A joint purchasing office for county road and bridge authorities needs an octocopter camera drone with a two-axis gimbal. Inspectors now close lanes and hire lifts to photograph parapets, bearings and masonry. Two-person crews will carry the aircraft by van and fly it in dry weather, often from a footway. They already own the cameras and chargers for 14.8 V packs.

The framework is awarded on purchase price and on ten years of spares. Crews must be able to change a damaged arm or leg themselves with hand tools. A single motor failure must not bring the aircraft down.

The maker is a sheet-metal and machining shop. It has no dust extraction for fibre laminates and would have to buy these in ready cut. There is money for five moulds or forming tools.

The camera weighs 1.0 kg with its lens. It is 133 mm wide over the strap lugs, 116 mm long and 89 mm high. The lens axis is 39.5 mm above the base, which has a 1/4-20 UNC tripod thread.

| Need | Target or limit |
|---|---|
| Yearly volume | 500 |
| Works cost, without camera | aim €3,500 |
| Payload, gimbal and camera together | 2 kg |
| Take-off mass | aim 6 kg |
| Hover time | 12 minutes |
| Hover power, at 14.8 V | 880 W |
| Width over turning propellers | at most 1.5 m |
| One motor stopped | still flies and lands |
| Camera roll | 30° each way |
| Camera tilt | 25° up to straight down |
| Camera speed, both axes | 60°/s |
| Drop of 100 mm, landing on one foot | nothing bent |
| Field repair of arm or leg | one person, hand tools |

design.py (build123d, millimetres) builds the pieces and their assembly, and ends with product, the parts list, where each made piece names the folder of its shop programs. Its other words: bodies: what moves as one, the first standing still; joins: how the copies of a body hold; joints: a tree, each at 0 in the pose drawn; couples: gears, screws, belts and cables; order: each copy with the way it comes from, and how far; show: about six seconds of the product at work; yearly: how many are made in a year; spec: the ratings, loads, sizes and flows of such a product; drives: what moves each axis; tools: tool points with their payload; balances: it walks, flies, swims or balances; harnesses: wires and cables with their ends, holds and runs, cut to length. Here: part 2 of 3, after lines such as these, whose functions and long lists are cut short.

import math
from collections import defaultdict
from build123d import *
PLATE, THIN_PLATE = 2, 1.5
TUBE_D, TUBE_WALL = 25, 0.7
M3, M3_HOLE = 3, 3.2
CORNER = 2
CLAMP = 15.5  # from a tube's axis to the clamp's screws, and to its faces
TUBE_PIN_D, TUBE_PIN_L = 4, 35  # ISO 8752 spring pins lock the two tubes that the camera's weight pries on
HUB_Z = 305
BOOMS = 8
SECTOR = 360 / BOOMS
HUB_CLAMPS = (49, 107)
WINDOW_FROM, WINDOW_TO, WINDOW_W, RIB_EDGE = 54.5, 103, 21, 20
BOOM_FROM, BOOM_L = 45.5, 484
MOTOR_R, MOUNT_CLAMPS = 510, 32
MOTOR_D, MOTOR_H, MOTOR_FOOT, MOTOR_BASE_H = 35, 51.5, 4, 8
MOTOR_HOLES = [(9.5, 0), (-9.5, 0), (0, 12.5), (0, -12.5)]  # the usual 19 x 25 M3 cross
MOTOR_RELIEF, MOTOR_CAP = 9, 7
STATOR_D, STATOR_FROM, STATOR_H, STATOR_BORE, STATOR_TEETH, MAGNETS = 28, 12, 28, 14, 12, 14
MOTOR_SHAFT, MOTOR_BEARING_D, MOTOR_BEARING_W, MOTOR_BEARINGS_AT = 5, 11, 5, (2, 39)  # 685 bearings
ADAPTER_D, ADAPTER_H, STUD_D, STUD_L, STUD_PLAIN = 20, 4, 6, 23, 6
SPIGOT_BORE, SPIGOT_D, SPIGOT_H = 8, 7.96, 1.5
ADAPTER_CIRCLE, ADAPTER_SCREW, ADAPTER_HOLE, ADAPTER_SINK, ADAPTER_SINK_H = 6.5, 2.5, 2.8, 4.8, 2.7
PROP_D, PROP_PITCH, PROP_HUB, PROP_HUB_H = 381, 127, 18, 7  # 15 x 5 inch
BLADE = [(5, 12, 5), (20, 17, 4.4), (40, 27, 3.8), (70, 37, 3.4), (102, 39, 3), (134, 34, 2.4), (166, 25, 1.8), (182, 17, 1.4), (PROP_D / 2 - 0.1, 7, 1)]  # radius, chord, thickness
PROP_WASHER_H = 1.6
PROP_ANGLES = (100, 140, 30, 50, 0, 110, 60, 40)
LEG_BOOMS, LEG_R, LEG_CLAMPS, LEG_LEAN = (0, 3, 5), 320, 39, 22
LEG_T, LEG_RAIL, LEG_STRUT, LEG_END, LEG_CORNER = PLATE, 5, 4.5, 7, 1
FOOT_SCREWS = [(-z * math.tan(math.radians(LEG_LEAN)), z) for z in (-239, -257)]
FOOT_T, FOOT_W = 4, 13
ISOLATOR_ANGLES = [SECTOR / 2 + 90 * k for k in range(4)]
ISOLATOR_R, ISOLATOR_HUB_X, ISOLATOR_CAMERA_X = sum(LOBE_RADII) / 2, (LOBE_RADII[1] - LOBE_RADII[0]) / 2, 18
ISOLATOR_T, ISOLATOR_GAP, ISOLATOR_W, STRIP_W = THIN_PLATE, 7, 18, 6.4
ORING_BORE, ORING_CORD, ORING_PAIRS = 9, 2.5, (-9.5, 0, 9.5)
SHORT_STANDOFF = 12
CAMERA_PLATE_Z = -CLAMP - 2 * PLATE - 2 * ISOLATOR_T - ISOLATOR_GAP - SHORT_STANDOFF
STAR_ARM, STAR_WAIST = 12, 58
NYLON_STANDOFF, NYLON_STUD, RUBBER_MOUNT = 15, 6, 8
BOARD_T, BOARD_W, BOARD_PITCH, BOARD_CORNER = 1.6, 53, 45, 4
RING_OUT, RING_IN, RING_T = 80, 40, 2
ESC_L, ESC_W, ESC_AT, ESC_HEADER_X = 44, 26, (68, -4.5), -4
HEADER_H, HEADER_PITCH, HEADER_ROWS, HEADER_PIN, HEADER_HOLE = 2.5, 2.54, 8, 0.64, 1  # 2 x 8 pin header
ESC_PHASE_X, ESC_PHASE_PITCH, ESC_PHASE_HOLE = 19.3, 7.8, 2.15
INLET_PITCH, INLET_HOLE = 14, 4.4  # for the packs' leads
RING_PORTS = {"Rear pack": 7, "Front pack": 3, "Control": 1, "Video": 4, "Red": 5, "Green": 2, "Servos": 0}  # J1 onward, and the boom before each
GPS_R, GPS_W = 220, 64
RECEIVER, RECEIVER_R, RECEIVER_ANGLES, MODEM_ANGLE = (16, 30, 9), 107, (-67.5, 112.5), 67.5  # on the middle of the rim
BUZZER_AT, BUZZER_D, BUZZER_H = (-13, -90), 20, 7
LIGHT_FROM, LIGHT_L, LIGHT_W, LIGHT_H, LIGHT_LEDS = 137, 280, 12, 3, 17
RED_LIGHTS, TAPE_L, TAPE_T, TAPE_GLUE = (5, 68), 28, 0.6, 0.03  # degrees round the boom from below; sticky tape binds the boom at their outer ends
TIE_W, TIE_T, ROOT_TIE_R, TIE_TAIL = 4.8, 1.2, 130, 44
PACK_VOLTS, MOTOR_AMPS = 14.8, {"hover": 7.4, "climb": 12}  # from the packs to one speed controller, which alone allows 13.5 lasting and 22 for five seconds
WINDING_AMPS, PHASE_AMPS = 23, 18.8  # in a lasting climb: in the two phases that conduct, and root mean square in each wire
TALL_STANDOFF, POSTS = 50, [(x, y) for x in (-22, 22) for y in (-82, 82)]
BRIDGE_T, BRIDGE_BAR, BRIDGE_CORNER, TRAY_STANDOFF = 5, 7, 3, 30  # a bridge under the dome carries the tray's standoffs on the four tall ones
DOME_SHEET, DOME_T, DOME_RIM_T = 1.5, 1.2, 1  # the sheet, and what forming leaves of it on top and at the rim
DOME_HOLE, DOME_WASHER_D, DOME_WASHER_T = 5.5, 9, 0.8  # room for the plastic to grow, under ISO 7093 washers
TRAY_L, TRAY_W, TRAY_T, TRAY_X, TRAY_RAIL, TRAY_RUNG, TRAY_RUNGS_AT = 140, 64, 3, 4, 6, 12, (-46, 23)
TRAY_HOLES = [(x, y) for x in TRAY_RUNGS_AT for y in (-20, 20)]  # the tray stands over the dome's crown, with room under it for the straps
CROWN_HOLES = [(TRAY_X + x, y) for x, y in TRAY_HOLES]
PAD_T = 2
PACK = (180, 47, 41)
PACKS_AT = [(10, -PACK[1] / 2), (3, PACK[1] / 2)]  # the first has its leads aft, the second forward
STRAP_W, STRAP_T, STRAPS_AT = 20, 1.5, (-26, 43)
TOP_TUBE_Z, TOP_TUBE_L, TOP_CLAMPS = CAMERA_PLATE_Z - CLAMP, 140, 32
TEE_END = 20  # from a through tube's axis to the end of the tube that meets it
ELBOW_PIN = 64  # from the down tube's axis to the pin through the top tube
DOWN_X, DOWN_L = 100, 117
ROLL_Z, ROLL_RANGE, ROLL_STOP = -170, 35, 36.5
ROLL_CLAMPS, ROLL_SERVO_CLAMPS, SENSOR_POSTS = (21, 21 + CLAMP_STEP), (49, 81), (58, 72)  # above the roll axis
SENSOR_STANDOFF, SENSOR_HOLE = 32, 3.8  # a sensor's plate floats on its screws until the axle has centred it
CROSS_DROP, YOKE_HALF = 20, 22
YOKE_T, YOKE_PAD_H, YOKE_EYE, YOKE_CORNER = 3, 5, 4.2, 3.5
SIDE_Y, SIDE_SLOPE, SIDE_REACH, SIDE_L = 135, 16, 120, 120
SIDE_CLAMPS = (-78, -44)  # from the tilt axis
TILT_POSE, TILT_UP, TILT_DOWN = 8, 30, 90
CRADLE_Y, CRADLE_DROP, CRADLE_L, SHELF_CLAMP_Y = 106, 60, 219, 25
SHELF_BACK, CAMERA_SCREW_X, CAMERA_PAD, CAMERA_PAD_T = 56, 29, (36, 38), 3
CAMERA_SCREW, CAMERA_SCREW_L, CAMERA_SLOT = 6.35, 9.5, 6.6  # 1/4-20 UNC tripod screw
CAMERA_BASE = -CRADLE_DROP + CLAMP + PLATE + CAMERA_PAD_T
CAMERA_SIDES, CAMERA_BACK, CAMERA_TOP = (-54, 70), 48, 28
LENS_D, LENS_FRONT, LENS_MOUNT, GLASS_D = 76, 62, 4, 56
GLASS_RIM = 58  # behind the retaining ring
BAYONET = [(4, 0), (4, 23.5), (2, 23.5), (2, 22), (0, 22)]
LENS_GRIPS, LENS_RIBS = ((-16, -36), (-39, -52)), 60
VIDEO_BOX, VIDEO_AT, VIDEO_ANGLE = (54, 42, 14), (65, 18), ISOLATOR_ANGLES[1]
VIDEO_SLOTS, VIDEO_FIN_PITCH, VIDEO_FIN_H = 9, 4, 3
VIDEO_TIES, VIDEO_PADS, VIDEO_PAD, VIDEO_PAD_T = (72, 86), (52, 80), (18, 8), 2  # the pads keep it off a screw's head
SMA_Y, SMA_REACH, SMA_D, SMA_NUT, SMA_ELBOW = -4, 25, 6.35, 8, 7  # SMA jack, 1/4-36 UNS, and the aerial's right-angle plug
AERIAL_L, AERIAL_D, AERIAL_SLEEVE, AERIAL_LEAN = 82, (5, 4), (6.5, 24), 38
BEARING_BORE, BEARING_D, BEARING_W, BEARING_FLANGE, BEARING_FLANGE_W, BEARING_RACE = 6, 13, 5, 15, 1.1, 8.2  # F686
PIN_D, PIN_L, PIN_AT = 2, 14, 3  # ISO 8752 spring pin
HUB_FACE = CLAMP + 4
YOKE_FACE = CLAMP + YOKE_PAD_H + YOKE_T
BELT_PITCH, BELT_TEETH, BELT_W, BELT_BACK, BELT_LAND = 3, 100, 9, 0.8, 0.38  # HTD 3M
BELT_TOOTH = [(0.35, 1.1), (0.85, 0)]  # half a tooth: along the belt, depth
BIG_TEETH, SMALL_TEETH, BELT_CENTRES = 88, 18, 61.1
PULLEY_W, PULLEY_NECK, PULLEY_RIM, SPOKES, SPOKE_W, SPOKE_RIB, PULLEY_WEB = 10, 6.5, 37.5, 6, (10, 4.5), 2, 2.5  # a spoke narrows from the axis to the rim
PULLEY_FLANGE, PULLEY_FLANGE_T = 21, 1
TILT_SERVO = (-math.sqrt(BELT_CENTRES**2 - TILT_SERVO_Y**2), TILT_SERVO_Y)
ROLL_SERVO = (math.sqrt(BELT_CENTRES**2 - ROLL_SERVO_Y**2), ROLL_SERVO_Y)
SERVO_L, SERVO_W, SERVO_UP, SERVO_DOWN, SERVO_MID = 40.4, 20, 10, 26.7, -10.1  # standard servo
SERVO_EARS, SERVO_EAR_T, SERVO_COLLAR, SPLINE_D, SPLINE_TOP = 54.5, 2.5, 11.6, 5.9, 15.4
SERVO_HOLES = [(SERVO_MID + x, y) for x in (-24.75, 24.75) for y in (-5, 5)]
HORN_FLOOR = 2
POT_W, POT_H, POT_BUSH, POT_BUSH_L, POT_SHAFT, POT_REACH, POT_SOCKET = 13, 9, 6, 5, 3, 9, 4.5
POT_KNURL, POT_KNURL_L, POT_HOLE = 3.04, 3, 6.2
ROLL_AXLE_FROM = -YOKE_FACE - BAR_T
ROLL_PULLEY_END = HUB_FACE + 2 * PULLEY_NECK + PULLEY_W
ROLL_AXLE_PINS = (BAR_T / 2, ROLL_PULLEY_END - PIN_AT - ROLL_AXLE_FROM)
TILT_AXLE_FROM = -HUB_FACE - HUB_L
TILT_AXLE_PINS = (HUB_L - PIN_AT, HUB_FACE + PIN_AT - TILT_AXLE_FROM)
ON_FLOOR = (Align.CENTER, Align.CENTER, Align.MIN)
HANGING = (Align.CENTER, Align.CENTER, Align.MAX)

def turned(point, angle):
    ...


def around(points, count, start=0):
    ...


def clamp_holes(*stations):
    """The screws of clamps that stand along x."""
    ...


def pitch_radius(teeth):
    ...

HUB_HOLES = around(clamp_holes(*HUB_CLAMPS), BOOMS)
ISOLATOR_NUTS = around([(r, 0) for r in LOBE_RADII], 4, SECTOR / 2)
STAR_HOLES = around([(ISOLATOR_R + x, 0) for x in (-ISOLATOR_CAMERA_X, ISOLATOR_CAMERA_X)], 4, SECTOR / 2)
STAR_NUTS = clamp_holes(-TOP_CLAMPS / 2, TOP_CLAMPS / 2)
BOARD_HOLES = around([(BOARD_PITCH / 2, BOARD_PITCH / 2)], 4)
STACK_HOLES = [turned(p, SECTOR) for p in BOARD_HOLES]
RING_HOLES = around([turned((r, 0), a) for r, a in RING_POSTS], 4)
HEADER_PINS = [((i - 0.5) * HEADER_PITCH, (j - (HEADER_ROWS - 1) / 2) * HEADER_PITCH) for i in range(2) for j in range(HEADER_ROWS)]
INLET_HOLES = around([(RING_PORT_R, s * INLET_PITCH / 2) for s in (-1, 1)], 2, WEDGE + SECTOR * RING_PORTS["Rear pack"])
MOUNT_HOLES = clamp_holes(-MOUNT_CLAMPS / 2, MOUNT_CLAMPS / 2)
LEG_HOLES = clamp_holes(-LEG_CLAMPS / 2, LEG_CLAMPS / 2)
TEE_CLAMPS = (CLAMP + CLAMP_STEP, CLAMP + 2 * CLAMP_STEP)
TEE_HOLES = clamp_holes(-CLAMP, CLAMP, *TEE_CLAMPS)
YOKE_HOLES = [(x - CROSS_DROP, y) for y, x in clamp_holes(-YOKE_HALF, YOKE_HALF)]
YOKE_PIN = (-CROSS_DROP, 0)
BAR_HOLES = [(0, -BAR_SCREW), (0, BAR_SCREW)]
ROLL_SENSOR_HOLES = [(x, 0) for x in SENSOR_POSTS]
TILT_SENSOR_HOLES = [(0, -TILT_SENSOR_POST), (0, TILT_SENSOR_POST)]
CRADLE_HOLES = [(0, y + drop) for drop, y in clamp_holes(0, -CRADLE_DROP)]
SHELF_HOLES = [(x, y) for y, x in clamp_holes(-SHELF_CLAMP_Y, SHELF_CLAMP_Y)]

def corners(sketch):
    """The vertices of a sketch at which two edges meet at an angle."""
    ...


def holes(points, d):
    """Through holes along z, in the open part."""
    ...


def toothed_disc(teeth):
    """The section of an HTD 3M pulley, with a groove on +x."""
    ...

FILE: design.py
def make_motor_stator():
    with BuildPart() as stator:
        with BuildSketch(Plane.XY.offset(STATOR_FROM)):
            Circle(STATOR_D / 2)
            with PolarLocations(STATOR_D / 2, STATOR_TEETH, 180 / STATOR_TEETH):
                Rectangle(11, 0.8, mode=Mode.SUBTRACT)
            Circle(STATOR_BORE / 2, mode=Mode.SUBTRACT)
        extrude(amount=STATOR_H)
        with Locations((0, 0, STATOR_FROM + STATOR_H / 2 - 1)), PolarLocations(10.7, STATOR_TEETH):
            Box(4.4, 3.4, STATOR_H + 8)  # a coil on each tooth
    return stator.part


def make_motor_bell():
    r, skirt, ceiling, cap = MOTOR_D / 2, MOTOR_BASE_H + 0.5, MOTOR_H - 6, MOTOR_H - MOTOR_CAP
    with BuildPart() as bell:
        with BuildSketch(Plane.XZ):
            seam = [(r, cap - 1.6), (r - 0.3, cap - 1.3), (r, cap - 1)]  # between the steel can and its conical cap
            Polygon((r - 1.2, skirt), (r, skirt), *seam, (r, cap), (r - MOTOR_CAP, MOTOR_H), (0, MOTOR_H), (0, ceiling), (r - 3.2, ceiling), (r - 1.2, ceiling - 2), align=None)
        revolve(axis=Axis.Z)
        with Locations((0, 0, STATOR_FROM)), PolarLocations(STATOR_D / 2 + 1.5, MAGNETS):
            Box(2.4, 5, STATOR_H, align=ON_FLOOR)
        with Locations((0, 0, ceiling)), PolarLocations(13, 6, 30):
            Cylinder(2.2, MOTOR_H, align=ON_FLOOR, mode=Mode.SUBTRACT)  # air outlets
        with Locations((0, 0, 0.6)):
            Cylinder(MOTOR_SHAFT / 2 - 0.02, ceiling, align=ON_FLOOR)
        with Locations((0, 0, MOTOR_BEARINGS_AT[0] - 0.05)):
            Cylinder(3.4, 0.7, align=HANGING)  # circlip
        with Locations((0, 0, MOTOR_BEARINGS_AT[1] + MOTOR_BEARING_W + 0.05)):
            Cylinder(3.4, 2, align=ON_FLOOR)  # shoulder over the upper bearing
        with Locations((0, 0, MOTOR_H)):
            Cylinder(SPIGOT_BORE / 2, SPIGOT_H + 0.5, align=HANGING, mode=Mode.SUBTRACT)
            with PolarLocations(ADAPTER_CIRCLE, 3):
                Cylinder(ADAPTER_SCREW / 2, MOTOR_H - ceiling, align=HANGING, mode=Mode.SUBTRACT)
    return bell.part


def propeller(hand):
    """hand 1 lifts when it turns anticlockwise, seen from above."""
    foil = [(0.4, 0), (0.28, 0.5), (0, 0.7), (-0.35, 0.45), (-0.6, 0), (-0.35, -0.08), (0, -0.3), (0.28, -0.3)]  # shares of chord and thickness
    with BuildPart() as blade:
        for r, chord, thick in BLADE:
            pitch = min(math.degrees(math.atan(PROP_PITCH / (math.tau * r))), 1.2 * r)  # the root untwists into the hub
            points = [turned((u * chord, v * thick - 0.2 * thick), pitch) for u, v in foil]
            with BuildSketch(Plane.YZ.offset(r)):
                with BuildLine():
                    Spline(*[(hand * y, z + PROP_HUB_H / 2) for y, z in points], periodic=True)
                make_face()
        loft()
    with BuildPart() as prop:
        Cylinder(PROP_HUB / 2, PROP_HUB_H, align=ON_FLOOR, rotation=(0, 0, 90))
        with PolarLocations(0, 2):
            add(blade.part)
        Hole(STUD_D / 2 + 0.03)
    return prop.part


def make_propeller_ccw():
    return propeller(1)


def make_propeller_cw():
    return propeller(-1)


def make_servo_case():
    with BuildPart() as case:
        with BuildSketch(Plane.XY.offset(-SERVO_DOWN)), Locations((SERVO_MID, 0)):
            RectangleRounded(SERVO_L, SERVO_W, 1.2)
        extrude(amount=SERVO_DOWN + SERVO_UP)
        with BuildSketch(), Locations((SERVO_MID, 0)):
            RectangleRounded(SERVO_EARS, SERVO_W - 1, 1.5)
        extrude(amount=SERVO_EAR_T)
        holes(SERVO_HOLES, M3_HOLE)  # the ears' eyelets
        Cylinder(6.5, SERVO_COLLAR, align=ON_FLOOR)
        with Locations((0, 0, SERVO_COLLAR)):
            Hole(SPLINE_D / 2 + 0.05, 5)
    return case.part


def make_servo_output():
    with BuildPart() as output:
        with Locations((0, 0, SPLINE_TOP)):
            Cylinder(SPLINE_D / 2, SPLINE_TOP - SERVO_COLLAR + 5, align=HANGING)  # 25-tooth spline
            Hole(M3 / 2, 5)
    return output.part


def make_small_pulley():
    teeth, spline = toothed_disc(SMALL_TEETH), CLAMP - SERVO_EAR_T + SPLINE_TOP - HUB_FACE - PULLEY_NECK
    with BuildPart() as pulley:
        extrude(teeth, amount=PULLEY_W)
        with Locations((0, 0, -PULLEY_FLANGE_T), (0, 0, PULLEY_W)):
            Cylinder(PULLEY_FLANGE / 2, PULLEY_FLANGE_T, align=ON_FLOOR)
        Hole(M3_HOLE / 2)
        with Locations((0, 0, spline)):
            Cylinder(SPLINE_D / 2, PULLEY_W, align=HANGING, mode=Mode.SUBTRACT)
        with Locations((0, 0, spline + HORN_FLOOR)):
            Cylinder(5, PULLEY_W, align=ON_FLOOR, mode=Mode.SUBTRACT)
    return pulley.part


def make_belt():
    """Round the large pulley at the origin and the small one on +x."""
    big, small = pitch_radius(BIG_TEETH), pitch_radius(SMALL_TEETH)
    leave = math.acos((big - small) / BELT_CENTRES)
    wrap, run = big * (math.pi - leave), BELT_CENTRES * math.sin(leave)

    def spot(s, out):
        """s along the pitch line from the far side of the large pulley, and out from it."""
        side, s = math.copysign(1, s), abs(s)
        if s > wrap + run:
            angle = leave - (s - wrap - run) / small
            return (BELT_CENTRES + (small + out) * math.cos(angle), side * (small + out) * math.sin(angle))
        angle, on = math.pi - min(s, wrap) / big, max(s - wrap, 0)
        return ((big + out) * math.cos(angle) + on * math.sin(leave), side * ((big + out) * math.sin(angle) - on * math.cos(leave)))

    tooth = [(-u, depth) for u, depth in BELT_TOOTH[::-1]] + BELT_TOOTH
    with BuildPart() as belt:
        with BuildSketch():
            with BuildLine():
                ThreePointArc(spot(-wrap, BELT_BACK), spot(0, BELT_BACK), spot(wrap, BELT_BACK))
                ThreePointArc(spot(-wrap - run, BELT_BACK), (BELT_CENTRES + small + BELT_BACK, 0), spot(wrap + run, BELT_BACK))
                for side in (-1, 1):
                    Line(spot(side * wrap, BELT_BACK), spot(side * (wrap + run), BELT_BACK))
            make_face()
            inside = [spot((k - BELT_TEETH // 2 + 1) * BELT_PITCH + u, -BELT_LAND - depth) for k in range(BELT_TEETH) for u, depth in tooth]
            Polygon(*inside[::-1], align=None, mode=Mode.SUBTRACT)
        extrude(amount=BELT_W / 2, both=True)
    return belt.part


def make_potentiometer():
    with BuildPart() as pot:
        with BuildSketch():
            RectangleRounded(POT_W, POT_W, 1.5)
        extrude(amount=POT_H)
        Cylinder(POT_BUSH / 2, POT_BUSH_L, align=HANGING)  # M6 x 0.75
        Cylinder(POT_SHAFT / 2 + 0.03, POT_BUSH_L, align=HANGING, mode=Mode.SUBTRACT)
    return pot.part


def make_potentiometer_shaft():
    with BuildPart() as shaft:
        Cylinder(POT_SHAFT / 2, POT_REACH, align=HANGING)
        with Locations((0, 0, -POT_REACH)):
            Cylinder(POT_KNURL / 2, POT_KNURL_L, align=ON_FLOOR)  # a split, knurled end that is pushed home by hand
    return shaft.part


# ---------------------------------------------------------------- boards and bought electrics


def make_power_ring():
    with BuildPart() as board:
        Cylinder(RING_OUT, RING_T, align=ON_FLOOR)
        Hole(RING_IN)
        holes(RING_HOLES, M3_HOLE)
        holes(INLET_HOLES, INLET_HOLE)
        holes(around([(ESC_AT[0] + ESC_HEADER_X + x, ESC_AT[1] + y) for x, y in HEADER_PINS], BOOMS), HEADER_HOLE)
    return board.part


def make_speed_controller():
    with BuildPart() as board:
        with BuildSketch():
            RectangleRounded(ESC_L, ESC_W, CORNER)
        extrude(amount=BOARD_T)
        holes([(ESC_HEADER_X + x, y) for x, y in HEADER_PINS], HEADER_HOLE)
        holes([(ESC_PHASE_X, k * ESC_PHASE_PITCH) for k in (-1, 0, 1)], ESC_PHASE_HOLE)
    return board.part


def square_board(width):
    with BuildPart() as board:
        with BuildSketch():
            RectangleRounded(width, width, BOARD_CORNER)
        extrude(amount=BOARD_T)
        holes(BOARD_HOLES, M3_HOLE)
    return board.part


def make_flight_controller():
    return square_board(BOARD_W)


def make_navigation_board():
    return square_board(BOARD_W)


def make_gps_board():
    return square_board(GPS_W)


def make_pin_header():
    with BuildPart() as header:
        Box(2 * HEADER_PITCH, HEADER_ROWS * HEADER_PITCH, HEADER_H, align=ON_FLOOR)
        with Locations(*[(x, y, HEADER_H / 2) for x, y in HEADER_PINS]):
            Box(HEADER_PIN, HEADER_PIN, HEADER_H + 6)
    return header.part


def rounded_box(size, radius):
    with BuildPart() as box:
        Box(*size, align=ON_FLOOR)
        fillet(box.edges(), radius)
    return box.part


def make_battery():
    return rounded_box(PACK, 3)


def make_radio_receiver():
    return rounded_box(RECEIVER, 1)


def make_video_transmitter():
    length, width, height = VIDEO_BOX
    with BuildPart() as box:
        Box(*VIDEO_BOX)
        fillet(box.edges().filter_by(Axis.Z), CORNER)
        with Locations((0, 0, -height / 2)), GridLocations(0, VIDEO_FIN_PITCH, 1, VIDEO_SLOTS):
            Box(length, VIDEO_FIN_PITCH / 2, VIDEO_FIN_H, align=ON_FLOOR, mode=Mode.SUBTRACT)  # cooling fins
        with BuildSketch(Plane.XY.offset(height / 2 - 2)):  # seam of the lid
            Rectangle(length + 1, width + 1)
            RectangleRounded(length - 1, width - 1, CORNER, mode=Mode.SUBTRACT)
        extrude(amount=0.4, mode=Mode.SUBTRACT)
    return box.part


def make_aerial_elbow():
    """The SMA jack, from the transmitter's end along x, with the plug's nut and its elbow."""
    with BuildPart() as elbow:
        with BuildSketch(Plane.YZ):
            Circle(SMA_D / 2)
        extrude(amount=SMA_REACH)
        with BuildSketch(Plane.YZ.offset(SMA_NUT)):
            RegularPolygon(SMA_NUT / 2, 6, major_radius=False)
        extrude(amount=SMA_NUT)
        with Locations((SMA_REACH, 0, 0)):
            Box(SMA_ELBOW, SMA_ELBOW, SMA_ELBOW, rotation=(0, -AERIAL_LEAN, 0))
    return elbow.part


def make_video_aerial():
    (root, tip), (sleeve, sleeve_l) = AERIAL_D, AERIAL_SLEEVE
    with BuildPart() as aerial:
        Cylinder(sleeve / 2, sleeve_l, align=ON_FLOOR)
        Cone(root / 2, tip / 2, AERIAL_L, align=ON_FLOOR)
        fillet(aerial.edges().sort_by(Axis.Z)[-1], 1.5)
    return aerial.part


def make_buzzer():
    with BuildPart() as buzzer:
        Cylinder(BUZZER_D / 2, BUZZER_H, align=HANGING)
        with Locations((0, 0, -BUZZER_H)):
            Hole(1.2, 2)
    return buzzer.part


def make_light_strip():
    with BuildPart() as strip:
        with BuildSketch(Plane.YZ):
            with Locations((0, -TUBE_D / 2)):
                RectangleRounded(LIGHT_W, 2 * LIGHT_H, 1.5)
            Circle(TUBE_D / 2, mode=Mode.SUBTRACT)
        extrude(amount=LIGHT_L)
        with Locations((LIGHT_L / 2, 0, -TUBE_D / 2 - LIGHT_H)), GridLocations(LIGHT_L / LIGHT_LEDS, 0, LIGHT_LEDS, 1):
            Box(5, 5, 2)  # 5050 lamps
    return strip.part


def make_battery_strap():
    """Round both packs, and under the narrower tray."""
    side, floor = PACK[1], PAD_T + TRAY_T
    half = [(TRAY_W / 2, 0), (side, floor), (side, floor + PACK[2])]
    inside = half + [(-y, z) for y, z in half[::-1]]
    with BuildPart() as strap:
        with BuildSketch(Plane.YZ):
            Polygon(*inside, align=None)
            offset(amount=STRAP_T)
            Polygon(*inside, align=None, mode=Mode.SUBTRACT)
            with Locations((-side / 2, floor + PACK[2] + 3)):
                RectangleRounded(side, 5, 2)  # buckle and the doubled end
        extrude(amount=STRAP_W / 2, both=True)
    return strap.part


def bayonet():
    with BuildPart() as tail:
        with BuildSketch(), Locations((LENS_MOUNT, 0)):
            Polygon((0, 0), *BAYONET, align=None)
        revolve(axis=Axis.X)
    return tail.part


def make_camera_body():
    """The lens axis is x."""
    socket = bayonet()
    front, back, top, (left, right) = LENS_MOUNT + 6, CAMERA_BACK, CAMERA_TOP, CAMERA_SIDES
    roof = top + 19
    with BuildPart() as body:
        with BuildSketch(Plane.XY.offset(CAMERA_BASE)) as plan:
            Polygon((front, left), (back, left), (back, right), (-12, right), (-12, 45), (front, 42), align=None)  # with the grip
            fillet(plan.vertices().sort_by(Axis.X)[-2:], 13)
            fillet(corners(plan), 10)
        extrude(amount=top - CAMERA_BASE)
        fillet(body.edges().group_by(Axis.Z)[-1], 8)
        fillet(body.edges().group_by(Axis.Z)[0], CORNER)
        with BuildSketch(Plane.YZ.offset(LENS_MOUNT + 2)) as finder:
            with Locations((0, top - 8)):
                Trapezoid(56, roof - top + 8, 68, align=(Align.CENTER, Align.MIN))
            fillet(finder.vertices().sort_by(Axis.Y)[-2:], 6)
        extrude(amount=back - LENS_MOUNT - 2)
        with BuildSketch(Plane.YZ.offset(back)), Locations((0, roof - 12)):  # eyecup
            RectangleRounded(36, 21, 6)
            RectangleRounded(24, 13, 3, mode=Mode.SUBTRACT)
        extrude(amount=6)
        with Locations(Plane.YZ.offset(LENS_MOUNT)):
            Cylinder(33, 8, align=ON_FLOOR)  # lens mount
        add(socket, mode=Mode.SUBTRACT)
        for y, r in ((39, 9), (-38, 7)):  # ribbed dials
            with Locations((27, y, top)):
                Cylinder(r, 10)
                with PolarLocations(r, 16):
                    Box(1, 1, 5, align=ON_FLOOR, mode=Mode.SUBTRACT)
        for x, r in ((0, 4.5), (14, 2.5), (26, 2.5)):  # shutter, film and function buttons
            with Locations((x, right - 12, top)):
                Cylinder(r, 3)
        with Locations((30, 0, roof)):  # hot shoe
            Box(18, 20, 4)
            Box(18, 14, 2, align=ON_FLOOR, mode=Mode.SUBTRACT)
        with Locations((17, 0, roof)):
            Box(0.5, 44, 1, mode=Mode.SUBTRACT)  # seam of the flash
        with Locations((26, left - 1, top - 12), (26, right + 1, top - 12)):  # strap lugs
            Cylinder(3.5, 3, rotation=(0, 90, 0))
        with Locations((back, 0, -11)):
            Box(3, 74, 50)  # screen
        with Locations((CAMERA_SCREW_X, 0, CAMERA_BASE)):
            Hole(CAMERA_SCREW / 2, 6)  # 1/4-20 UNC
    return body.part


def make_lens():
    r, front, tail = LENS_D / 2, -LENS_FRONT, bayonet()
    grips = [p for a, b in LENS_GRIPS for p in ((a, r - 2), (a, r - 1), (b, r - 1), (b, r - 2))]
    steps = [(LENS_MOUNT, 31), (-4, 31), (-8, r - 2), *grips, (-55, r - 2), (-55, r), (front + 1, r), (front, r - 1)]
    with BuildPart() as lens:
        with BuildSketch():
            Polygon((LENS_MOUNT, 0), *steps, (front, r - 2), (front + 6, GLASS_D / 2), (front + 7, GLASS_D / 2), (front + 7, GLASS_RIM / 2), (front + 9, GLASS_RIM / 2), (front + 9, 0), align=None)
        revolve(axis=Axis.X)
        with BuildSketch(Plane.YZ.offset(LENS_GRIPS[0][0])), PolarLocations(r - 1, LENS_RIBS, 180 / LENS_RIBS):  # ribs of the zoom and focus rings
            Rectangle(1, 1.4)
        extrude(amount=LENS_GRIPS[1][1] - LENS_GRIPS[0][0], mode=Mode.SUBTRACT)
        add(tail)
    return lens.part


def make_lens_glass():
    with BuildPart() as glass:
        with BuildSketch():
            with BuildLine():
                Polyline((1, 0), (9, 0), (9, GLASS_RIM / 2), (7, GLASS_RIM / 2), (7, GLASS_D / 2))
                TangentArc((1, 0), (7, GLASS_D / 2), tangent=(0, 1))
            make_face()
        revolve(axis=Axis.X)
    return glass.part


# ---------------------------------------------------------------- where each copy stands, and when it goes in

PLACES, BODIES = defaultdict(list), defaultdict(list, frame=[])
JOINS, JOINTS, COUPLES, DRIVES, ORDER = [], [], [], [], []
UP, DOWN, ALONG, BACK = (0, 0, 1), (0, 0, -1), (1, 0, 0), (-1, 0, 0)
FLIP, Y_TURN = Rot(180, 0, 0), Rot(0, 90, 0)
HUB = Pos(0, 0, HUB_Z)
DECK = CLAMP + PLATE  # the outer face of a plate on a clamp


def lift(z):
    return Pos(0, 0, z)


def spin(angle):
    return Rot(0, 0, angle)


def point(frame, *p):
    return [round(v, 3) for v in (frame * Pos(*p)).position]


def way(frame, d):
    return [round(v, 6) for v in (frame * Pos(*d)).position - frame.position]


def cap(length):
    return f"Cap screw M3x{length}, thread lock"


def button(length):
    return f"Button screw M3x{length}, thread lock"


def put(piece, place, body="frame"):
    """One more copy of a piece; gives its name."""
    PLACES[piece].append(place)
    name = f"{piece}-{len(PLACES[piece])}"
    BODIES[body].append(name)
    return name


def put_each(piece, frame, points, body="frame", turn=Location()):
    return [put(piece, frame * Pos(*p) * turn, body) for p in points]


def join(a, b, how):
    JOINS.append([a, b, how])


def step(copies, frame=None, side=UP, travel=50):
    """Copies that come from one side of a frame."""
    entry = {"put": [copies] if isinstance(copies, str) else copies}
    return entry if frame is None else {**entry, "from": way(frame, side), "travel": travel}


def wound(copies, how="wound"):
    return {"put": copies, "in_place": how}


def group(name, steps):
    ORDER.append({"group": name, "steps": steps})
    return "@" + name


def nutted(piece, frame, points, body="frame", more=()):
    """A plate with its clinch nuts, built aside. Gives the group and the plate."""
    plate = put(piece, frame, body)
    nuts = put_each("Clinch nut", frame * lift(PLATE), points, body)
    for nut in nuts:
        join(nut, plate, "press")
    return group(f"{plate} with nuts", [step(plate), step(nuts, frame, UP, 10), *more]), plate


def clamps(frame, seats, tubes, body="frame"):
    """Split clamps round tubes that lie along each seat's x; friction alone holds a tube. Gives the upper and the lower halves."""
    upper, lower = [[put("Clamp half", frame * seat * turn, body) for seat in seats] for turn in (Location(), FLIP)]
    for half, gripped in zip(upper[:: len(seats) // len(tubes)], tubes):
        join(half, gripped, "clamp")
    return upper, lower


def screws(piece, frame, z, points, body="frame", travel=50):
    """The step of screws or nuts that come from below and bear at z."""
    return step(put_each(piece, frame * lift(z), points, body, FLIP), frame, DOWN, travel)


def clamp_on(frame, seats, tubes, nut_plate, points, body="frame", head_plate=None, thickness=PLATE):
    """The steps that clamp a plate with nuts, and perhaps a second plate, on tubes that are there."""
    upper, lower = clamps(frame, seats, tubes, body)
    steps = [step(upper, frame, UP, 30), step(nut_plate, frame, UP), step(lower, frame, DOWN, 30)]
    if head_plate:
        return steps + [step(head_plate, frame, DOWN), screws(cap(40), frame, -CLAMP - thickness, points, body)]
    return steps + [screws(cap(35), frame, -CLAMP, points, body)]


def stations(*xs, angle=0):
    return [spin(angle) * Pos(x, 0, 0) for x in xs]


def pair(spacing, angle=0):
    return stations(-spacing / 2, spacing / 2, angle=angle)

BOOM_FRAMES = [HUB * spin(SECTOR * k) for k in range(BOOMS)]  # the first is the tail boom
BOOM_COPIES = [put("Leg boom" if k in LEG_BOOMS else "Boom", frame * Pos(BOOM_FROM, 0, 0)) for k, frame in enumerate(BOOM_FRAMES)]
MOTOR_FRAMES = [frame * Pos(MOTOR_R, 0, DECK) for frame in BOOM_FRAMES]
RING_Z = DECK + NYLON_STANDOFF
ESC_Z = RING_Z + RING_T + HEADER_H
FLIGHT_Z = DECK + RUBBER_MOUNT + NYLON_STANDOFF
NAVIGATION_Z = FLIGHT_Z + BOARD_T + NYLON_STANDOFF
BRIDGE_Z = DECK + TALL_STANDOFF
DOME_Z = BRIDGE_Z + BRIDGE_T
TRAY_Z = DOME_Z + TRAY_STANDOFF
PACK_Z = TRAY_Z + TRAY_T + PAD_T

FORWARD = Vector(-math.cos(math.radians(SIDE_SLOPE)), 0, math.sin(math.radians(SIDE_SLOPE)))
CROSS_AT = Vector(DOWN_X, 0, ROLL_Z - CROSS_DROP)
TILT_AT = CROSS_AT + FORWARD * SIDE_REACH
ROLL = HUB * Plane((DOWN_X, 0, ROLL_Z), x_dir=UP, z_dir=ALONG).location
SIDES = {s: HUB * Plane(TILT_AT + Vector(0, s * SIDE_Y, 0), x_dir=FORWARD, z_dir=(0, -s, 0)).location for s in (-1, 1)}  # z points inward
CRADLE = HUB * Pos(TILT_AT) * Rot(0, -TILT_POSE, 0)
VIDEO_ARM = HUB * spin(VIDEO_ANGLE) * lift(CAMERA_PLATE_Z)
VIDEO = VIDEO_ARM * Pos(*VIDEO_AT, -VIDEO_PAD_T - VIDEO_BOX[2] / 2)


def build_hub():
    """The arms are laid into the open clamps, flush with the inner ones and with their motors upright, before any screw is driven."""
    top, deck = HUB * lift(CLAMP), HUB * lift(DECK)
    posts = put_each("Standoff 50", deck, POSTS) + put_each("Nylon standoff", deck, RING_HOLES) + put_each("Rubber mount", deck, STACK_HOLES)
    fitted = [step(posts, top), screws(button(6), top, 0, POSTS + STACK_HOLES), screws("Button screw M3x8", top, 0, RING_HOLES)]
    top_plate, _ = nutted("Top plate", top, HUB_HOLES, more=fitted)
    bottom_plate, _ = nutted("Bottom plate", HUB * lift(-DECK), ISOLATOR_NUTS)
    upper, lower = clamps(HUB, [seat for k in range(BOOMS) for seat in stations(*HUB_CLAMPS, angle=SECTOR * k)], BOOM_COPIES)
    arms = [step(build_arm(k), HUB) for k in range(BOOMS)]
    ORDER.extend([step(bottom_plate), step(lower, HUB), *arms, step(upper, HUB), step(top_plate, HUB), screws(cap(40), HUB, -DECK, HUB_HOLES)])


def build_arm(k):
    """Gives the group of a boom with its motor."""
    boom, motor, rotor = BOOM_COPIES[k], MOTOR_FRAMES[k], f"rotor {k + 1}"
    mount = motor * lift(-DECK)
    base, stator, bell = put("Motor base", motor), put("Motor stator", motor), put("Motor bell", motor, rotor)
    bearings = [put("Motor bearing", motor * lift(z)) for z in MOTOR_BEARINGS_AT]
    seat = motor * lift(MOTOR_H)
    adapter = put("Propeller adapter", seat, rotor)
    adapter_screws = put_each("Cap screw M2.5x6, thread lock", seat * lift(ADAPTER_H - ADAPTER_SINK_H), around([(ADAPTER_CIRCLE, 0)], 3), rotor)
    fitted = [step([base, stator, *bearings, bell], motor), screws(button(6), motor, -PLATE, MOTOR_HOLES), step(adapter, motor), step(adapter_screws, motor)]
    plate, _ = nutted("Motor plate", mount * lift(CLAMP), MOUNT_HOLES, more=fitted)
    JOINTS.append({"name": rotor, "type": "hinge", "on": "frame", "moves": rotor, "at": point(motor, 0, 0, 0), "axis": [0, 0, 1]})
    DRIVES.append({"joint": rotor, "by": [stator, bell], "rated": 0.36, "peak": 0.51, "speed": 33000})  # at 23 and 33 A in the winding
    collars = [put("Tip collar", mount * station) for station in pair(MOUNT_CLAMPS)]
    for collar in collars:
        join(collar, boom, "clamp")
    return group(f"arm {k + 1}", [step(boom), *[step(collar, mount, ALONG) for collar in collars], step(plate, mount), screws(cap(35), mount, -CLAMP, MOUNT_HOLES)])


def build_propeller(k):
    seat, rotor = MOTOR_FRAMES[k] * lift(MOTOR_H + ADAPTER_H), f"rotor {k + 1}"
    ORDER.append(step(put("Propeller CCW" if k % 2 else "Propeller CW", seat * spin(PROP_ANGLES[k]), rotor), seat))
    ORDER.append(step(put("Propeller washer", seat * lift(PROP_HUB_H), rotor), seat))
    ORDER.append(step(put("Propeller lock nut", seat * lift(PROP_HUB_H + PROP_WASHER_H), rotor), seat))


def build_leg(k):
    frame = BOOM_FRAMES[k] * Pos(LEG_R, 0, 0) * Rot(90, 0, 0)
    half = put("Leg nut half", frame * lift(CLAMP))
    nuts = put_each("Clinch nut", frame * lift(CLAMP + LEG_T), LEG_HOLES)
    foot_nuts = put_each("Clinch nut", frame * lift(FOOT_T / 2 + LEG_T), FOOT_SCREWS)
    for nut in nuts + foot_nuts:
        join(nut, half, "press")
    plate = group(f"{half} with nuts", [step(half), step(nuts + foot_nuts, frame, UP, 30)])
    ORDER.extend(clamp_on(frame, pair(LEG_CLAMPS), [BOOM_COPIES[k]], plate, LEG_HOLES, head_plate=put("Leg half", frame * lift(-CLAMP - LEG_T)), thickness=LEG_T))
    ORDER.extend([step(put("Foot", frame * lift(-FOOT_T / 2)), frame, ALONG), screws(button(10), frame, -FOOT_T / 2 - LEG_T, FOOT_SCREWS)])


def build_isolator(angle):
    """The middle of the rings is the frame's origin."""
    frame, inner, outer = HUB * spin(angle) * Pos(ISOLATOR_R, 0, -DECK - ISOLATOR_T - ISOLATOR_GAP / 2), ISOLATOR_GAP / 2 - ISOLATOR_T, ISOLATOR_GAP / 2
    sides = [("Upper", Location()), ("Lower", FLIP)]
    strips = [put(f"{side} isolator strip", frame * turn * lift(inner)) for side, turn in sides]
    plates = [put(f"{side} isolator plate", frame * turn * lift(outer)) for side, turn in sides]
    rings = [put("Isolator ring", frame * Pos(x + s * (ORING_CORD / 2 + 0.05), 0, 0) * Y_TURN) for x in ORING_PAIRS for s in (-1, 1)]
    lower = [(s * ISOLATOR_CAMERA_X, 0) for s in (-1, 1)]
    posts = put_each("Standoff 12", frame * lift(-outer - ISOLATOR_T - SHORT_STANDOFF), lower)
    steps = [step(strips[1]), *[step(ring, frame, ALONG, 60) for ring in rings], step(plates[1], frame, DOWN, 20), step(posts, frame, DOWN, 20)]
    steps += [screws(button(8), frame * FLIP, inner, lower), step(strips[0], frame, ALONG, 70), step(plates[0], frame, UP, 20)]
    ORDER.append(step(group(f"isolator at {angle}", steps), frame, DOWN))
    ORDER.append(screws(button(10), frame, inner, [(s * ISOLATOR_HUB_X, 0) for s in (-1, 1)]))


def tee(kind, frame, through, branch, body):
    """Steps of a joint on the tube `through`, which lies along y and is slid to suit the camera; `branch` comes from +x."""
    plate, _ = nutted(f"{kind} nut plate", frame * lift(CLAMP), TEE_HOLES, body)
    return clamp_on(frame, pair(2 * CLAMP, 90) + stations(*TEE_CLAMPS), [through, branch], plate, TEE_HOLES, body, put(f"{kind} plate", frame * lift(-DECK), body))


def bearing(frame, plate, fixed, moving):
    """A flanged bearing in the plate on the frame's +z side; gives its step."""
    seat = frame * lift(DECK + BEARING_FLANGE_W - BEARING_W)
    outer, inner = put("Bearing outer ring", seat, fixed), put("Bearing inner ring", seat, moving)
    join(outer, plate, "press")
    return step([outer, inner], frame, UP, 20)


def shim(frame, body):
    return put("Shim", frame * lift(DECK + BEARING_FLANGE_W), body)


def pin(frame, shaft, hub, body):
    """The step of a spring pin along the frame's x."""
    copy = put("Spring pin", frame * Y_TURN, body)
    join(copy, shaft, "press")
    join(copy, hub, "press")
    return step(copy, frame, ALONG, 20)


def tube_pin(frame, holders, body):
    """The step of a spring pin along the frame's z."""
    copy = put("Tube pin", frame, body)
    for holder in holders:
        join(copy, holder, "press")
    return step(copy, frame)


def servo(frame, name, body):
    """Steps that hang a servo under a plate, its output at the frame's origin."""
    ears, turning = frame * lift(CLAMP - SERVO_EAR_T), f"{name} servo"
    case, output = put("Servo case", ears, body), put("Servo output", ears, turning)
    nuts = put_each("Lock nut M3", ears, SERVO_HOLES, body, FLIP)
    JOINTS.append({"name": turning, "type": "hinge", "on": body, "moves": turning, "at": point(frame, 0, 0, 0), "axis": way(frame, UP)})
    DRIVES.append({"joint": name, "by": [case, output], "rated": 1.1, "peak": 3.3, "speed": 90})
    return [step([case, output], frame, DOWN), screws(button(10), frame * Rot(180, 0, 0), -DECK, SERVO_HOLES, body), step(nuts, frame, DOWN)], output


def belt_drive(frame, at, name, body, output, large):
    """Steps of the small pulley and the belt."""
    line = frame * spin(math.degrees(math.atan2(at[1], at[0]))) * lift(HUB_FACE + PULLEY_NECK)
    small = put("Small pulley", line * Pos(BELT_CENTRES, 0, 0), f"{name} servo")
    screw = put(button(6), frame * Pos(*at, CLAMP - SERVO_EAR_T + SPLINE_TOP + HORN_FLOOR), f"{name} servo")
    belt = put("Belt", line * lift(PULLEY_W / 2), body)
    join(small, output, "press")  # it is pushed on a spline and kept by the screw
    COUPLES.append({"follows": f"{name} servo", "drive": name, "between": [small, large], "belt": belt})
    return [step(small, frame), step(screw, frame), wound([belt], "threaded")]


def meshed(at, angle):
    """The turn nearest to angle at which a large pulley's grooves take the teeth of its belt."""
    line, pitch = math.degrees(math.atan2(at[1], at[0])), 360 / BIG_TEETH
    return spin(line + pitch * round((angle - line) / pitch))


def sensor(frame, z, piece, points, shaft, fixed, moving):
    """Steps of a potentiometer on its plate, which stands on standoffs at z."""
    plate, face = put(piece, frame * lift(z), fixed), frame * lift(z + PLATE)
    pot, spindle = put("Potentiometer", face, fixed), put("Potentiometer shaft", face, moving)
    join(spindle, shaft, "press")
    unit = group(f"{plate} with potentiometer", [step(plate), step([pot, spindle], frame), step(put("Potentiometer nut", frame * lift(z) * FLIP, fixed), frame, DOWN)])
    return [step(unit, frame), step(put_each(button(6), face, points, fixed), frame)]


def build_mount(shaft):
    """The gimbal's fixed part: top tube, down tube, roll servo and roll bearings, which the axle lines up before their screws are driven."""
    elbow = HUB * Plane((DOWN_X, 0, TOP_TUBE_Z), x_dir=BACK, z_dir=(0, -1, 0)).location
    down = put("Down tube", HUB * Pos(DOWN_X, 0, TOP_TUBE_Z + TEE_END) * Y_TURN)
    top = put("Top tube", elbow * Pos(TEE_END, 0, 0))

    rear, _ = nutted("Rear roll plate", ROLL * lift(CLAMP), clamp_holes(*ROLL_CLAMPS), more=[bearing(ROLL, "Rear roll plate-1", "frame", "roll frame")])
    plate = put("Front roll plate", ROLL * lift(-DECK))
    front = group("front roll plate with bearing", [step(plate), bearing(ROLL * FLIP, plate, "frame", "roll frame")])
    *halves, tighten = clamp_on(ROLL, stations(*ROLL_CLAMPS), [down], rear, clamp_holes(*ROLL_CLAMPS), head_plate=front)
    steps = [step(down), *halves, step(shaft, ROLL, UP, 90), tighten]

    fitted, output = servo(ROLL * Pos(*ROLL_SERVO) * spin(180), "roll", "frame")
    fitted += [step(put_each("Standoff 32", ROLL * lift(DECK), ROLL_SENSOR_HOLES), ROLL), screws(button(6), ROLL, CLAMP, ROLL_SENSOR_HOLES)]
    drive, _ = nutted("Roll servo plate", ROLL * lift(CLAMP), clamp_holes(*ROLL_SERVO_CLAMPS), more=fitted)
    steps += clamp_on(ROLL, stations(*ROLL_SERVO_CLAMPS), [down], drive, clamp_holes(*ROLL_SERVO_CLAMPS))

    *halves, tighten = tee("Elbow", elbow, down, top, "frame")
    lock = tube_pin(elbow * Pos(ELBOW_PIN, 0, 0), ["Elbow nut plate-1", "Elbow plate-1"], "frame")
    return steps + [*halves, step(top, elbow, ALONG), lock, tighten], output


def build_side(s, cross):
    """A side tube with its tilt axle; gives the steps that fix it to the cross tube."""
    body, inward = "roll frame", SIDES[s]
    outward, points = inward * FLIP, clamp_holes(*SIDE_CLAMPS)
    side_tube = put("Side tube", inward * Pos(-SIDE_REACH - TEE_END, 0, 0), body)
    axis = outward * (meshed(TILT_SERVO, -45) if s < 0 else Location())
    shaft = put("Tilt axle" if s < 0 else "Stub axle", axis * lift(TILT_AXLE_FROM), "cradle")
    hub = put("Cradle hub", axis * lift(TILT_AXLE_FROM), "cradle")
    pinned = [step(shaft), step(hub, axis, DOWN), pin(axis * lift(TILT_AXLE_FROM + TILT_AXLE_PINS[0]), shaft, hub, "cradle"), step(shim(inward, "cradle"), axis, UP, 70)]
    fitted = [bearing(inward, f"Tilt plate-{len(PLACES['Tilt plate']) + 1}", body, "cradle")]
    if s > 0:
        fitted += [step(put_each("Standoff 12", outward * lift(-CLAMP), TILT_SENSOR_HOLES, body), outward), screws(button(6), outward, -DECK, TILT_SENSOR_HOLES, body)]
    inner, _ = nutted("Tilt plate", inward * lift(CLAMP), points, body, fitted)
    outer = None
    if s < 0:
        plate = put("Tilt servo plate", outward * lift(CLAMP), body)
        fitted, output = servo(outward * Pos(*TILT_SERVO), "tilt", body)
        outer = group("tilt servo on its plate", [step(plate), bearing(outward, plate, body, "cradle"), *fitted])
    steps = [step(side_tube), *clamp_on(inward, stations(*SIDE_CLAMPS), [side_tube], inner, points, body, outer), step(group(f"{shaft} with hub", pinned), inward, UP, 70)]
    if s < 0:
        large = put("Large pulley", axis * lift(HUB_FACE), "cradle")
        steps += [step(shim(outward, "cradle"), outward), step(large, outward), pin(axis * lift(HUB_FACE + PIN_AT), shaft, large, "cradle")]
        steps += belt_drive(outward, TILT_SERVO, "tilt", body, output, large)
    else:
        steps += sensor(outward, SHORT_STANDOFF - CLAMP, "Tilt sensor plate", TILT_SENSOR_HOLES, shaft, body, "cradle")
    corner = HUB * Plane(CROSS_AT + Vector(0, s * SIDE_Y, 0), x_dir=(0, -s, 0), z_dir=FORWARD.cross(Vector(0, 1, 0))).location
    *halves, tighten = tee("Tee", corner, side_tube, cross, body)
    return [*halves, step(group(f"{side_tube} with axle", steps), inward, ALONG, 60), tighten]


def build_cradle():
    """Steps that hang the cradle on its two hubs."""
    body, hanger = "cradle", CRADLE * lift(-CRADLE_DROP)
    bar_tube = put("Cradle tube", hanger * spin(90) * Pos(-CRADLE_L / 2, 0, 0), body)
    shelf, plate = nutted("Camera shelf", hanger * lift(CLAMP), SHELF_HOLES, body)
    pad = put("Camera pad", hanger * Pos(CAMERA_SCREW_X, 0, DECK), body)
    join(pad, plate, "glue")
    swing = [step(bar_tube), *clamp_on(hanger, pair(2 * SHELF_CLAMP_Y, 90), [bar_tube], shelf, SHELF_HOLES, body), step(pad, hanger)]
    steps = []
    for n, s in enumerate(SIDES, 1):
        frame = CRADLE * Plane((0, s * CRADLE_Y, 0), x_dir=(0, 1, 0), z_dir=ALONG).location
        strip, _ = nutted("Cradle nut strip", frame * lift(CLAMP), CRADLE_HOLES, body)
        steps += clamp_on(frame, [Location(), Pos(0, -CRADLE_DROP, 0)], [f"Cradle hub-{n}", bar_tube], strip, CRADLE_HOLES, body, put("Cradle strip", frame * lift(-DECK), body))
    steps.insert(2, step(group("cradle tube with shelf", swing), CRADLE, BACK, 120))
    return steps


def build_gimbal():
    body = "roll frame"
    shaft = put("Roll axle", ROLL * lift(ROLL_AXLE_FROM), body)
    steps, output = build_mount(shaft)

    saddle = ROLL * Pos(*YOKE_PIN)
    cross = put("Cross tube", saddle * spin(90) * Pos(TEE_END - SIDE_Y, 0, 0), body)
    upper, lower = clamps(saddle, pair(2 * YOKE_HALF, 90), [cross], body)
    rear, drive_bar = put("Rear yoke", ROLL * lift(YOKE_FACE) * FLIP, body), put("Drive bar", ROLL * lift(ROLL_AXLE_FROM), body)
    front = [step(put("Front yoke", ROLL * lift(-YOKE_FACE), body)), step(drive_bar, ROLL, DOWN), step(put_each(button(8), ROLL * lift(YOKE_T - YOKE_FACE), BAR_HOLES, body), ROLL)]
    steps += [step(group("front yoke with drive bar", front), ROLL, DOWN), pin(ROLL * lift(ROLL_AXLE_FROM + ROLL_AXLE_PINS[0]) * spin(180), shaft, drive_bar, body)]
    steps += [step(group("cross tube in its clamps", [step(cross), step(lower, ROLL, DOWN), step(upper, ROLL)]), ROLL, BACK), step(rear, ROLL)]
    steps += [tube_pin(saddle * lift((TUBE_PIN_L - TUBE_D) / 2), [rear], body), screws(cap(45), ROLL, -YOKE_FACE, YOKE_HOLES, body)]
    large = put("Large pulley", ROLL * lift(ROLL_PULLEY_END) * FLIP, body)
    steps += [step(large, ROLL), pin(ROLL * lift(ROLL_AXLE_FROM + ROLL_AXLE_PINS[1]) * spin(180), shaft, large, body), *belt_drive(ROLL, ROLL_SERVO, "roll", "frame", output, large)]
    steps += sensor(ROLL, DECK + SENSOR_STANDOFF, "Roll sensor arm", ROLL_SENSOR_HOLES, shaft, "frame", body)

    steps += build_side(-1, cross) + build_side(1, cross)

    # The camera plate goes on first and the cradle last, so that a straight driver reaches every screw from below
    hanger = HUB * lift(TOP_TUBE_Z)
    star, _ = nutted("Camera plate", hanger * lift(CLAMP), STAR_NUTS)
    upper, _, lower, tighten = clamp_on(hanger, pair(TOP_CLAMPS), ["Top tube-1"], star, STAR_NUTS)
    ORDER.extend([step(star, HUB, DOWN), screws(button(6), HUB, CAMERA_PLATE_Z, STAR_HOLES), step(group("gimbal", [*steps, upper]), HUB, DOWN, 40), lower, tighten])
    ORDER.extend(build_cradle())
    JOINTS[:0] = [
        {"name": "roll", "type": "hinge", "on": "frame", "moves": body, "at": point(ROLL, 0, 0, 0), "axis": [1, 0, 0], "range": [-ROLL_RANGE, ROLL_RANGE]},
        {"name": "tilt", "type": "hinge", "on": body, "moves": "cradle", "at": point(CRADLE, 0, 0, 0), "axis": [0, -1, 0], "range": [-TILT_UP - TILT_POSE, TILT_DOWN - TILT_POSE]},
    ]


def stick(piece, place, host, side=UP):
    """A unit on foam tape or its own adhesive back."""
    copy = put(piece, place)
    join(copy, host, "glue")
    ORDER.append(step(copy, place, side, 30))
    return copy


def build_electrics():
    ring = put("Power ring", HUB * lift(RING_Z))
    headers = [put("Pin header", frame * Pos(ESC_AT[0] + ESC_HEADER_X, ESC_AT[1], RING_Z + RING_T)) for frame in BOOM_FRAMES]
    controllers = [put("Speed controller", frame * Pos(*ESC_AT, ESC_Z)) for frame in BOOM_FRAMES]
    for header, controller in zip(headers, controllers):
        join(header, ring, "solder")
        join(header, controller, "solder")
    ORDER.append(step(group("power ring", [step(ring), step(headers, HUB), step(controllers, HUB)]), HUB))
    ORDER.append(step(put_each("Nylon nut", HUB * lift(RING_Z + RING_T), RING_HOLES), HUB))
    for board, z in (("Flight controller", FLIGHT_Z), ("Navigation board", NAVIGATION_Z)):
        ORDER.extend([step(put_each("Nylon standoff", HUB * lift(z - NYLON_STANDOFF), STACK_HOLES), HUB), step(put(board, HUB * lift(z) * spin(SECTOR)), HUB)])
    ORDER.append(step(put_each("Nylon nut", HUB * lift(NAVIGATION_Z + BOARD_T), STACK_HOLES), HUB))

    tail = HUB * Pos(GPS_R, 0, 0)
    fitted = [step(put_each("Nylon standoff", tail * lift(DECK), BOARD_HOLES), tail), screws("Button screw M3x8", tail, CLAMP, BOARD_HOLES)]
    fitted += [step(put("GPS board", tail * lift(RING_Z)), tail), step(put_each("Nylon nut", tail * lift(RING_Z + BOARD_T), BOARD_HOLES), tail)]
    bracket, _ = nutted("GPS bracket", tail * lift(CLAMP), MOUNT_HOLES, more=fitted)
    ORDER.extend(clamp_on(tail, pair(MOUNT_CLAMPS), BOOM_COPIES[:1], bracket, MOUNT_HOLES))

    for piece, angle in [("Radio receiver", angle) for angle in RECEIVER_ANGLES] + [("Radio modem", MODEM_ANGLE)]:
        rim = HUB * spin(angle) * Pos(RECEIVER_R, 0, DECK)
        radio, tie = stick(piece, rim, "Top plate-1"), put("Radio tie", rim)
        join(tie, radio, "tie")
        join(tie, "Top plate-1", "tie")
        ORDER.append(wound([tie], "tied"))
    stick("Buzzer", HUB * Pos(*BUZZER_AT, -DECK), "Bottom plate-1", DOWN)
    for piece, k, turn in [("Red light strip", 6, turn) for turn in RED_LIGHTS] + [("Green light strip", 2, 0)]:
        stick(piece, BOOM_FRAMES[k] * Pos(LIGHT_FROM, 0, 0) * Rot(turn, 0, 0), BOOM_COPIES[k], DOWN)
    tape = put("Tape wrap", BOOM_FRAMES[6] * Pos(LIGHT_FROM + LIGHT_L, 0, 0) * Y_TURN)
    join(tape, BOOM_COPIES[6], "glue")
    ORDER.append(wound([tape]))
    for piece, k in (("Cable tie", 3), ("Uncut cable tie", 7)):
        tie = put(piece, BOOM_FRAMES[k] * Pos(ROOT_TIE_R, 0, 0))
        join(tie, BOOM_COPIES[k], "tie")
        ORDER.append(wound([tie], "tied"))


def build_top():
    """Bridge and tray are screwed together on the bench with the dome between them, and go on the tall standoffs as one lid. The dome only covers."""
    seat, tray_frame, screw = HUB * lift(DOME_Z), HUB * Pos(TRAY_X, 0, TRAY_Z), "Button screw M3x12, nylon patch"
    plate, pad = put("Battery tray", tray_frame), put("Battery pad", tray_frame * lift(TRAY_T))
    join(pad, plate, "glue")
    lid = [step(put("Tray bridge", HUB * lift(BRIDGE_Z))), step(put_each("Standoff 30", seat, CROWN_HOLES), HUB), screws(screw, seat, -BRIDGE_T, CROWN_HOLES), step(put("Dome", seat), HUB)]
    lid += [step(plate, HUB), step(put_each("Countersunk screw M3x10, nylon patch", tray_frame * lift(TRAY_T), TRAY_HOLES), HUB), step(pad, HUB)]
    ORDER.extend([step(group("dome with tray", lid), HUB), step(put_each("Dome sleeve", seat, POSTS), HUB), step(put_each("Dome washer", seat * lift(DOME_RIM_T), POSTS), HUB)])
    ORDER.append(step(put_each(screw, seat * lift(DOME_RIM_T + DOME_WASHER_T), POSTS), HUB))
    packs = put_each("Battery", HUB * lift(PACK_Z), PACKS_AT)
    straps = put_each("Battery strap", HUB * lift(TRAY_Z), [(x, 0) for x in STRAPS_AT])
    for strap in straps:
        for held in (*packs, plate):
            join(strap, held, "tie")
    ORDER.extend([step(packs[0], HUB), step(packs[1], HUB), wound(straps)])


def build_payload():
    pads = put_each("Transmitter pad", VIDEO_ARM * lift(-VIDEO_PAD_T), [(x, (STAR_ARM - VIDEO_PAD[1]) / 2) for x in VIDEO_PADS])
    box, jack = put("Video transmitter", VIDEO), VIDEO * Pos(VIDEO_BOX[0] / 2, SMA_Y, 0)
    aerial = [put("Aerial elbow", jack), put("Video aerial", jack * Pos(SMA_REACH, 0, 0) * Rot(0, 180 - AERIAL_LEAN, 0) * lift(SMA_ELBOW / 2))]
    ties = put_each("Transmitter tie", VIDEO_ARM, [(x, 0) for x in VIDEO_TIES])
    for held in ("Camera plate-1", box):
        for pad, tie in zip(pads, ties):
            join(pad, held, "glue")  # acrylic adhesive on both faces; the ties carry the weight
            join(tie, held, "tie")
    ORDER.extend([step(pads, HUB, DOWN, 20), step([box, *aerial], HUB, DOWN, 20)])
    ORDER.append(wound(ties, "tied"))
    camera = [put("Camera body", CRADLE, "cradle"), put("Camera lens", CRADLE, "cradle"), put("Lens glass", CRADLE * Pos(-LENS_FRONT, 0, 0), "cradle")]
    ORDER.extend([step(camera, CRADLE, BACK, 150), screws("Camera screw", CRADLE, CLAMP - CRADLE_DROP, [(CAMERA_SCREW_X, 0)], "cradle")])


build_hub()
for isolator_angle in ISOLATOR_ANGLES:
    build_isolator(isolator_angle)
for boom_number in LEG_BOOMS:
    build_leg(boom_number)
build_electrics()
build_gimbal()
build_payload()
build_top()
for boom_number in range(BOOMS):
    build_propeller(boom_number)


# ---------------------------------------------------------------- wiring
# 14.8 V: two packs in parallel, each through an XT90 pair to the power ring; 59 A in hover, 96 in a climb, 176 for seconds. Unplugging them isolates the machine; the radio disarms it.
#   The ring feeds eight speed controllers through 25 A fuses and their 28 A headers, and each of these its motor through three wires in the boom and an MR60 pair.
#   Each speed controller measures its current, and holds the winding to 23 A, or 33 A for five seconds.
#   Nothing may cut the packs off in flight: the flight controller reads their voltage, and sounds the buzzer when they run low.
#   Fused outlets of the ring feed the flight controller (0.3 A, with the I2C bus), the servos' converter (1.3 A at stall), the video transmitter (0.2 A) and three lights (0.13 A each).
# 5 V, 3 A, from a converter of their own on the flight controller: roll and tilt servo. Each servo reads its own potentiometer.
# 5 V, 1 A, from the flight controller: both radio receivers, buzzer, navigation board and, through this, the GPS board with the compass, and the modem for settings, waypoints and telemetry.

HARNESSES = []
ACROSS = (0, 1, 0)


def on_board(board, number, **more):
    return {"board": board, "ref": f"J{number}", **more}


def on_ring(port, **more):
    return on_board("Power ring-1", list(RING_PORTS).index(port) + 1, **more)


def end(copy, by, frame, at, out, row=ACROSS, **more):
    return {**({"on": copy} if copy else {}), "by": by, "at": point(frame, *at), "out": way(frame, out), "row": way(frame, row), **more}


def tied(copy, frame, at, along=ALONG):
    return {"tie": copy, "at": point(frame, *at), "along": way(frame, along)}


def stuck(by, copy, frame, at, along=ALONG):
    return {"by": by, "on": copy, "at": point(frame, *at), "along": way(frame, along)}


def led(frame, *points):
    return [point(frame, *p) for p in points]


def cores(nets, size, colours, amps):
    """Wires from pin to pin; the supply's carry amps."""
    signal = lambda net: not net.startswith(("V", "+", "GND", "PHASE"))
    return [[net, f"a.{k}", f"b.{k}", f"{size} silicone {colour}", 0.02 if signal(net) else amps] for k, (net, colour) in enumerate(zip(nets, colours.split()), 1)]


def crossed(wires):
    """The same three wires, with the outer two changing places at their second end."""
    return [[net, a, opposite[2], wire, amps] for (net, a, _, wire, amps), opposite in zip(wires, reversed(wires))]


def jacketed(kind, d, wires):
    """The same wires as the cores of one cable."""
    return {"kind": kind, "d": d, "cores": [[net, a[2:], b[2:], wire.split()[-1], amps] for net, a, b, wire, amps in wires]}


def harness(name, a, b, via, wires=(), holds=None, cable=None, after="@gimbal", **run):
    cables = [{**cable, "from": "a", "to": "b"}] if cable else []
    HARNESSES.append({"name": name, "after": after, "ends": {"a": a, "b": b}, "holds": holds or {}, "runs": [{"via": ["a", *via, "b"], **run}], "wires": list(wires), "cables": cables})


def wire_motor(k):
    """The boom's wires are soldered to the speed controller on the bench, and led down through the hub and along the inside of the boom.
    The motor's own leads plug into them just inside its tip, where the slack lets the pair be drawn out.
    Wired pin to pin a motor turns clockwise; in every second boom two phases change places in the plug, and that motor turns anticlockwise."""
    frame, tip = BOOM_FRAMES[k], BOOM_FROM + BOOM_L
    boom, motor, mouth = f"Boom {k + 1}", f"Motor {k + 1}", (tip - 18, 0, 0)
    phase_wires = lambda *nets: cores(nets, "AWG16", "black black black", PHASE_AMPS)
    phases = phase_wires("PHASE_A", "PHASE_B", "PHASE_C")
    feed = crossed(phase_wires("PHASE_A>PHASE_C", "PHASE_B", "PHASE_C>PHASE_A")) if k % 2 else phases
    pads = on_board(f"Speed controller-{k + 1}", 2, out=list(DOWN))
    holds = {"ring": {**stuck("glue", "Power ring-1", frame, (56, -9, RING_Z - 3.3), BACK), "after": f"Speed controller-{k + 1}"}}
    via = [45, *led(frame, (80, -6, 23), (66, -8, 26)), "ring", 529, *led(frame, (35, -10, 24), (23, -10, 12), (32, -5, 1), (BOOM_FROM + 8, 0, -2), (tip - 60, 0, 0))]
    harness(boom, pads, end(None, "MR60", frame, mouth, BACK, mates=f"{motor}.b"), via, feed, holds, after="@power ring", cover="twisted")
    leads = end(f"Motor base-{k + 1}", "lead", MOTOR_FRAMES[k], (MOTOR_D / 2, 0, MOTOR_FOOT + 1), ALONG, pitch=3)
    harness(motor, leads, end(None, "MR60", frame, mouth, ALONG, mates=f"{boom}.b"), [50, *led(frame, (tip + 12, 0, 11))], phases, after="@power ring", cover="braid")


def wire_pack(port, number, side, plug_at, pack_way, balance_way):
    """side is 1 where the leads leave aft, -1 forward. The inlet is soldered to the ring on the bench, and tied under a rib of the hub, which takes the pull of unplugging."""
    pack, face = f"Battery-{number}", HUB * Pos(*PACKS_AT[number - 1], PACK_Z) * Pos(side * PACK[0] / 2, 0, 0)
    out, wires = (side, 0, 0), cores(("VBAT", "GND"), "AWG10", "red black", BOOMS * MOTOR_AMPS["climb"] / 2)
    wedge = HUB * spin(SECTOR * (RING_PORTS[port] + 0.5))
    mouth = wedge * plug_at
    socket, plug = end(None, "XT90", mouth, (0, 0, 0), BACK, mates=f"{port} lead.b"), end(None, "XT90", mouth, (0, 0, 0), ALONG, mates=f"{port} inlet.b")
    rib = {"rib": tied("Top plate-1", wedge * spin(SECTOR / 2), (97, -RIB_EDGE - 4, CLAMP - 5.2), (1, -0.3, 0))}
    harness(f"{port} inlet", on_ring(port, out=list(DOWN)), socket, [52, "rib", 50, *led(wedge, (119, 9, 12))], wires, rib, after="@power ring", cover="braid")
    harness(f"{port} lead", end(pack, "lead", face, (0, -6, 10), out, pitch=6), plug, [pack_way[0], *led(HUB, *pack_way[1:])], wires, after="Battery strap-1")
    taps = cores([f"CELL{n}" for n in range(5)], "AWG24", "black blue white orange red", 0)
    free = end(None, "open", HUB, balance_way[-1], (-0.6 * side, 0, 0.8), pitch=2.5)  # a JST XH plug for the charger covers these ends
    harness(f"{port} balance lead", end(pack, "lead", face, (0, 12, 12), out, pitch=1.5), free, [balance_way[0], *led(HUB, *balance_way[1:-1])], taps, after="Battery strap-1")
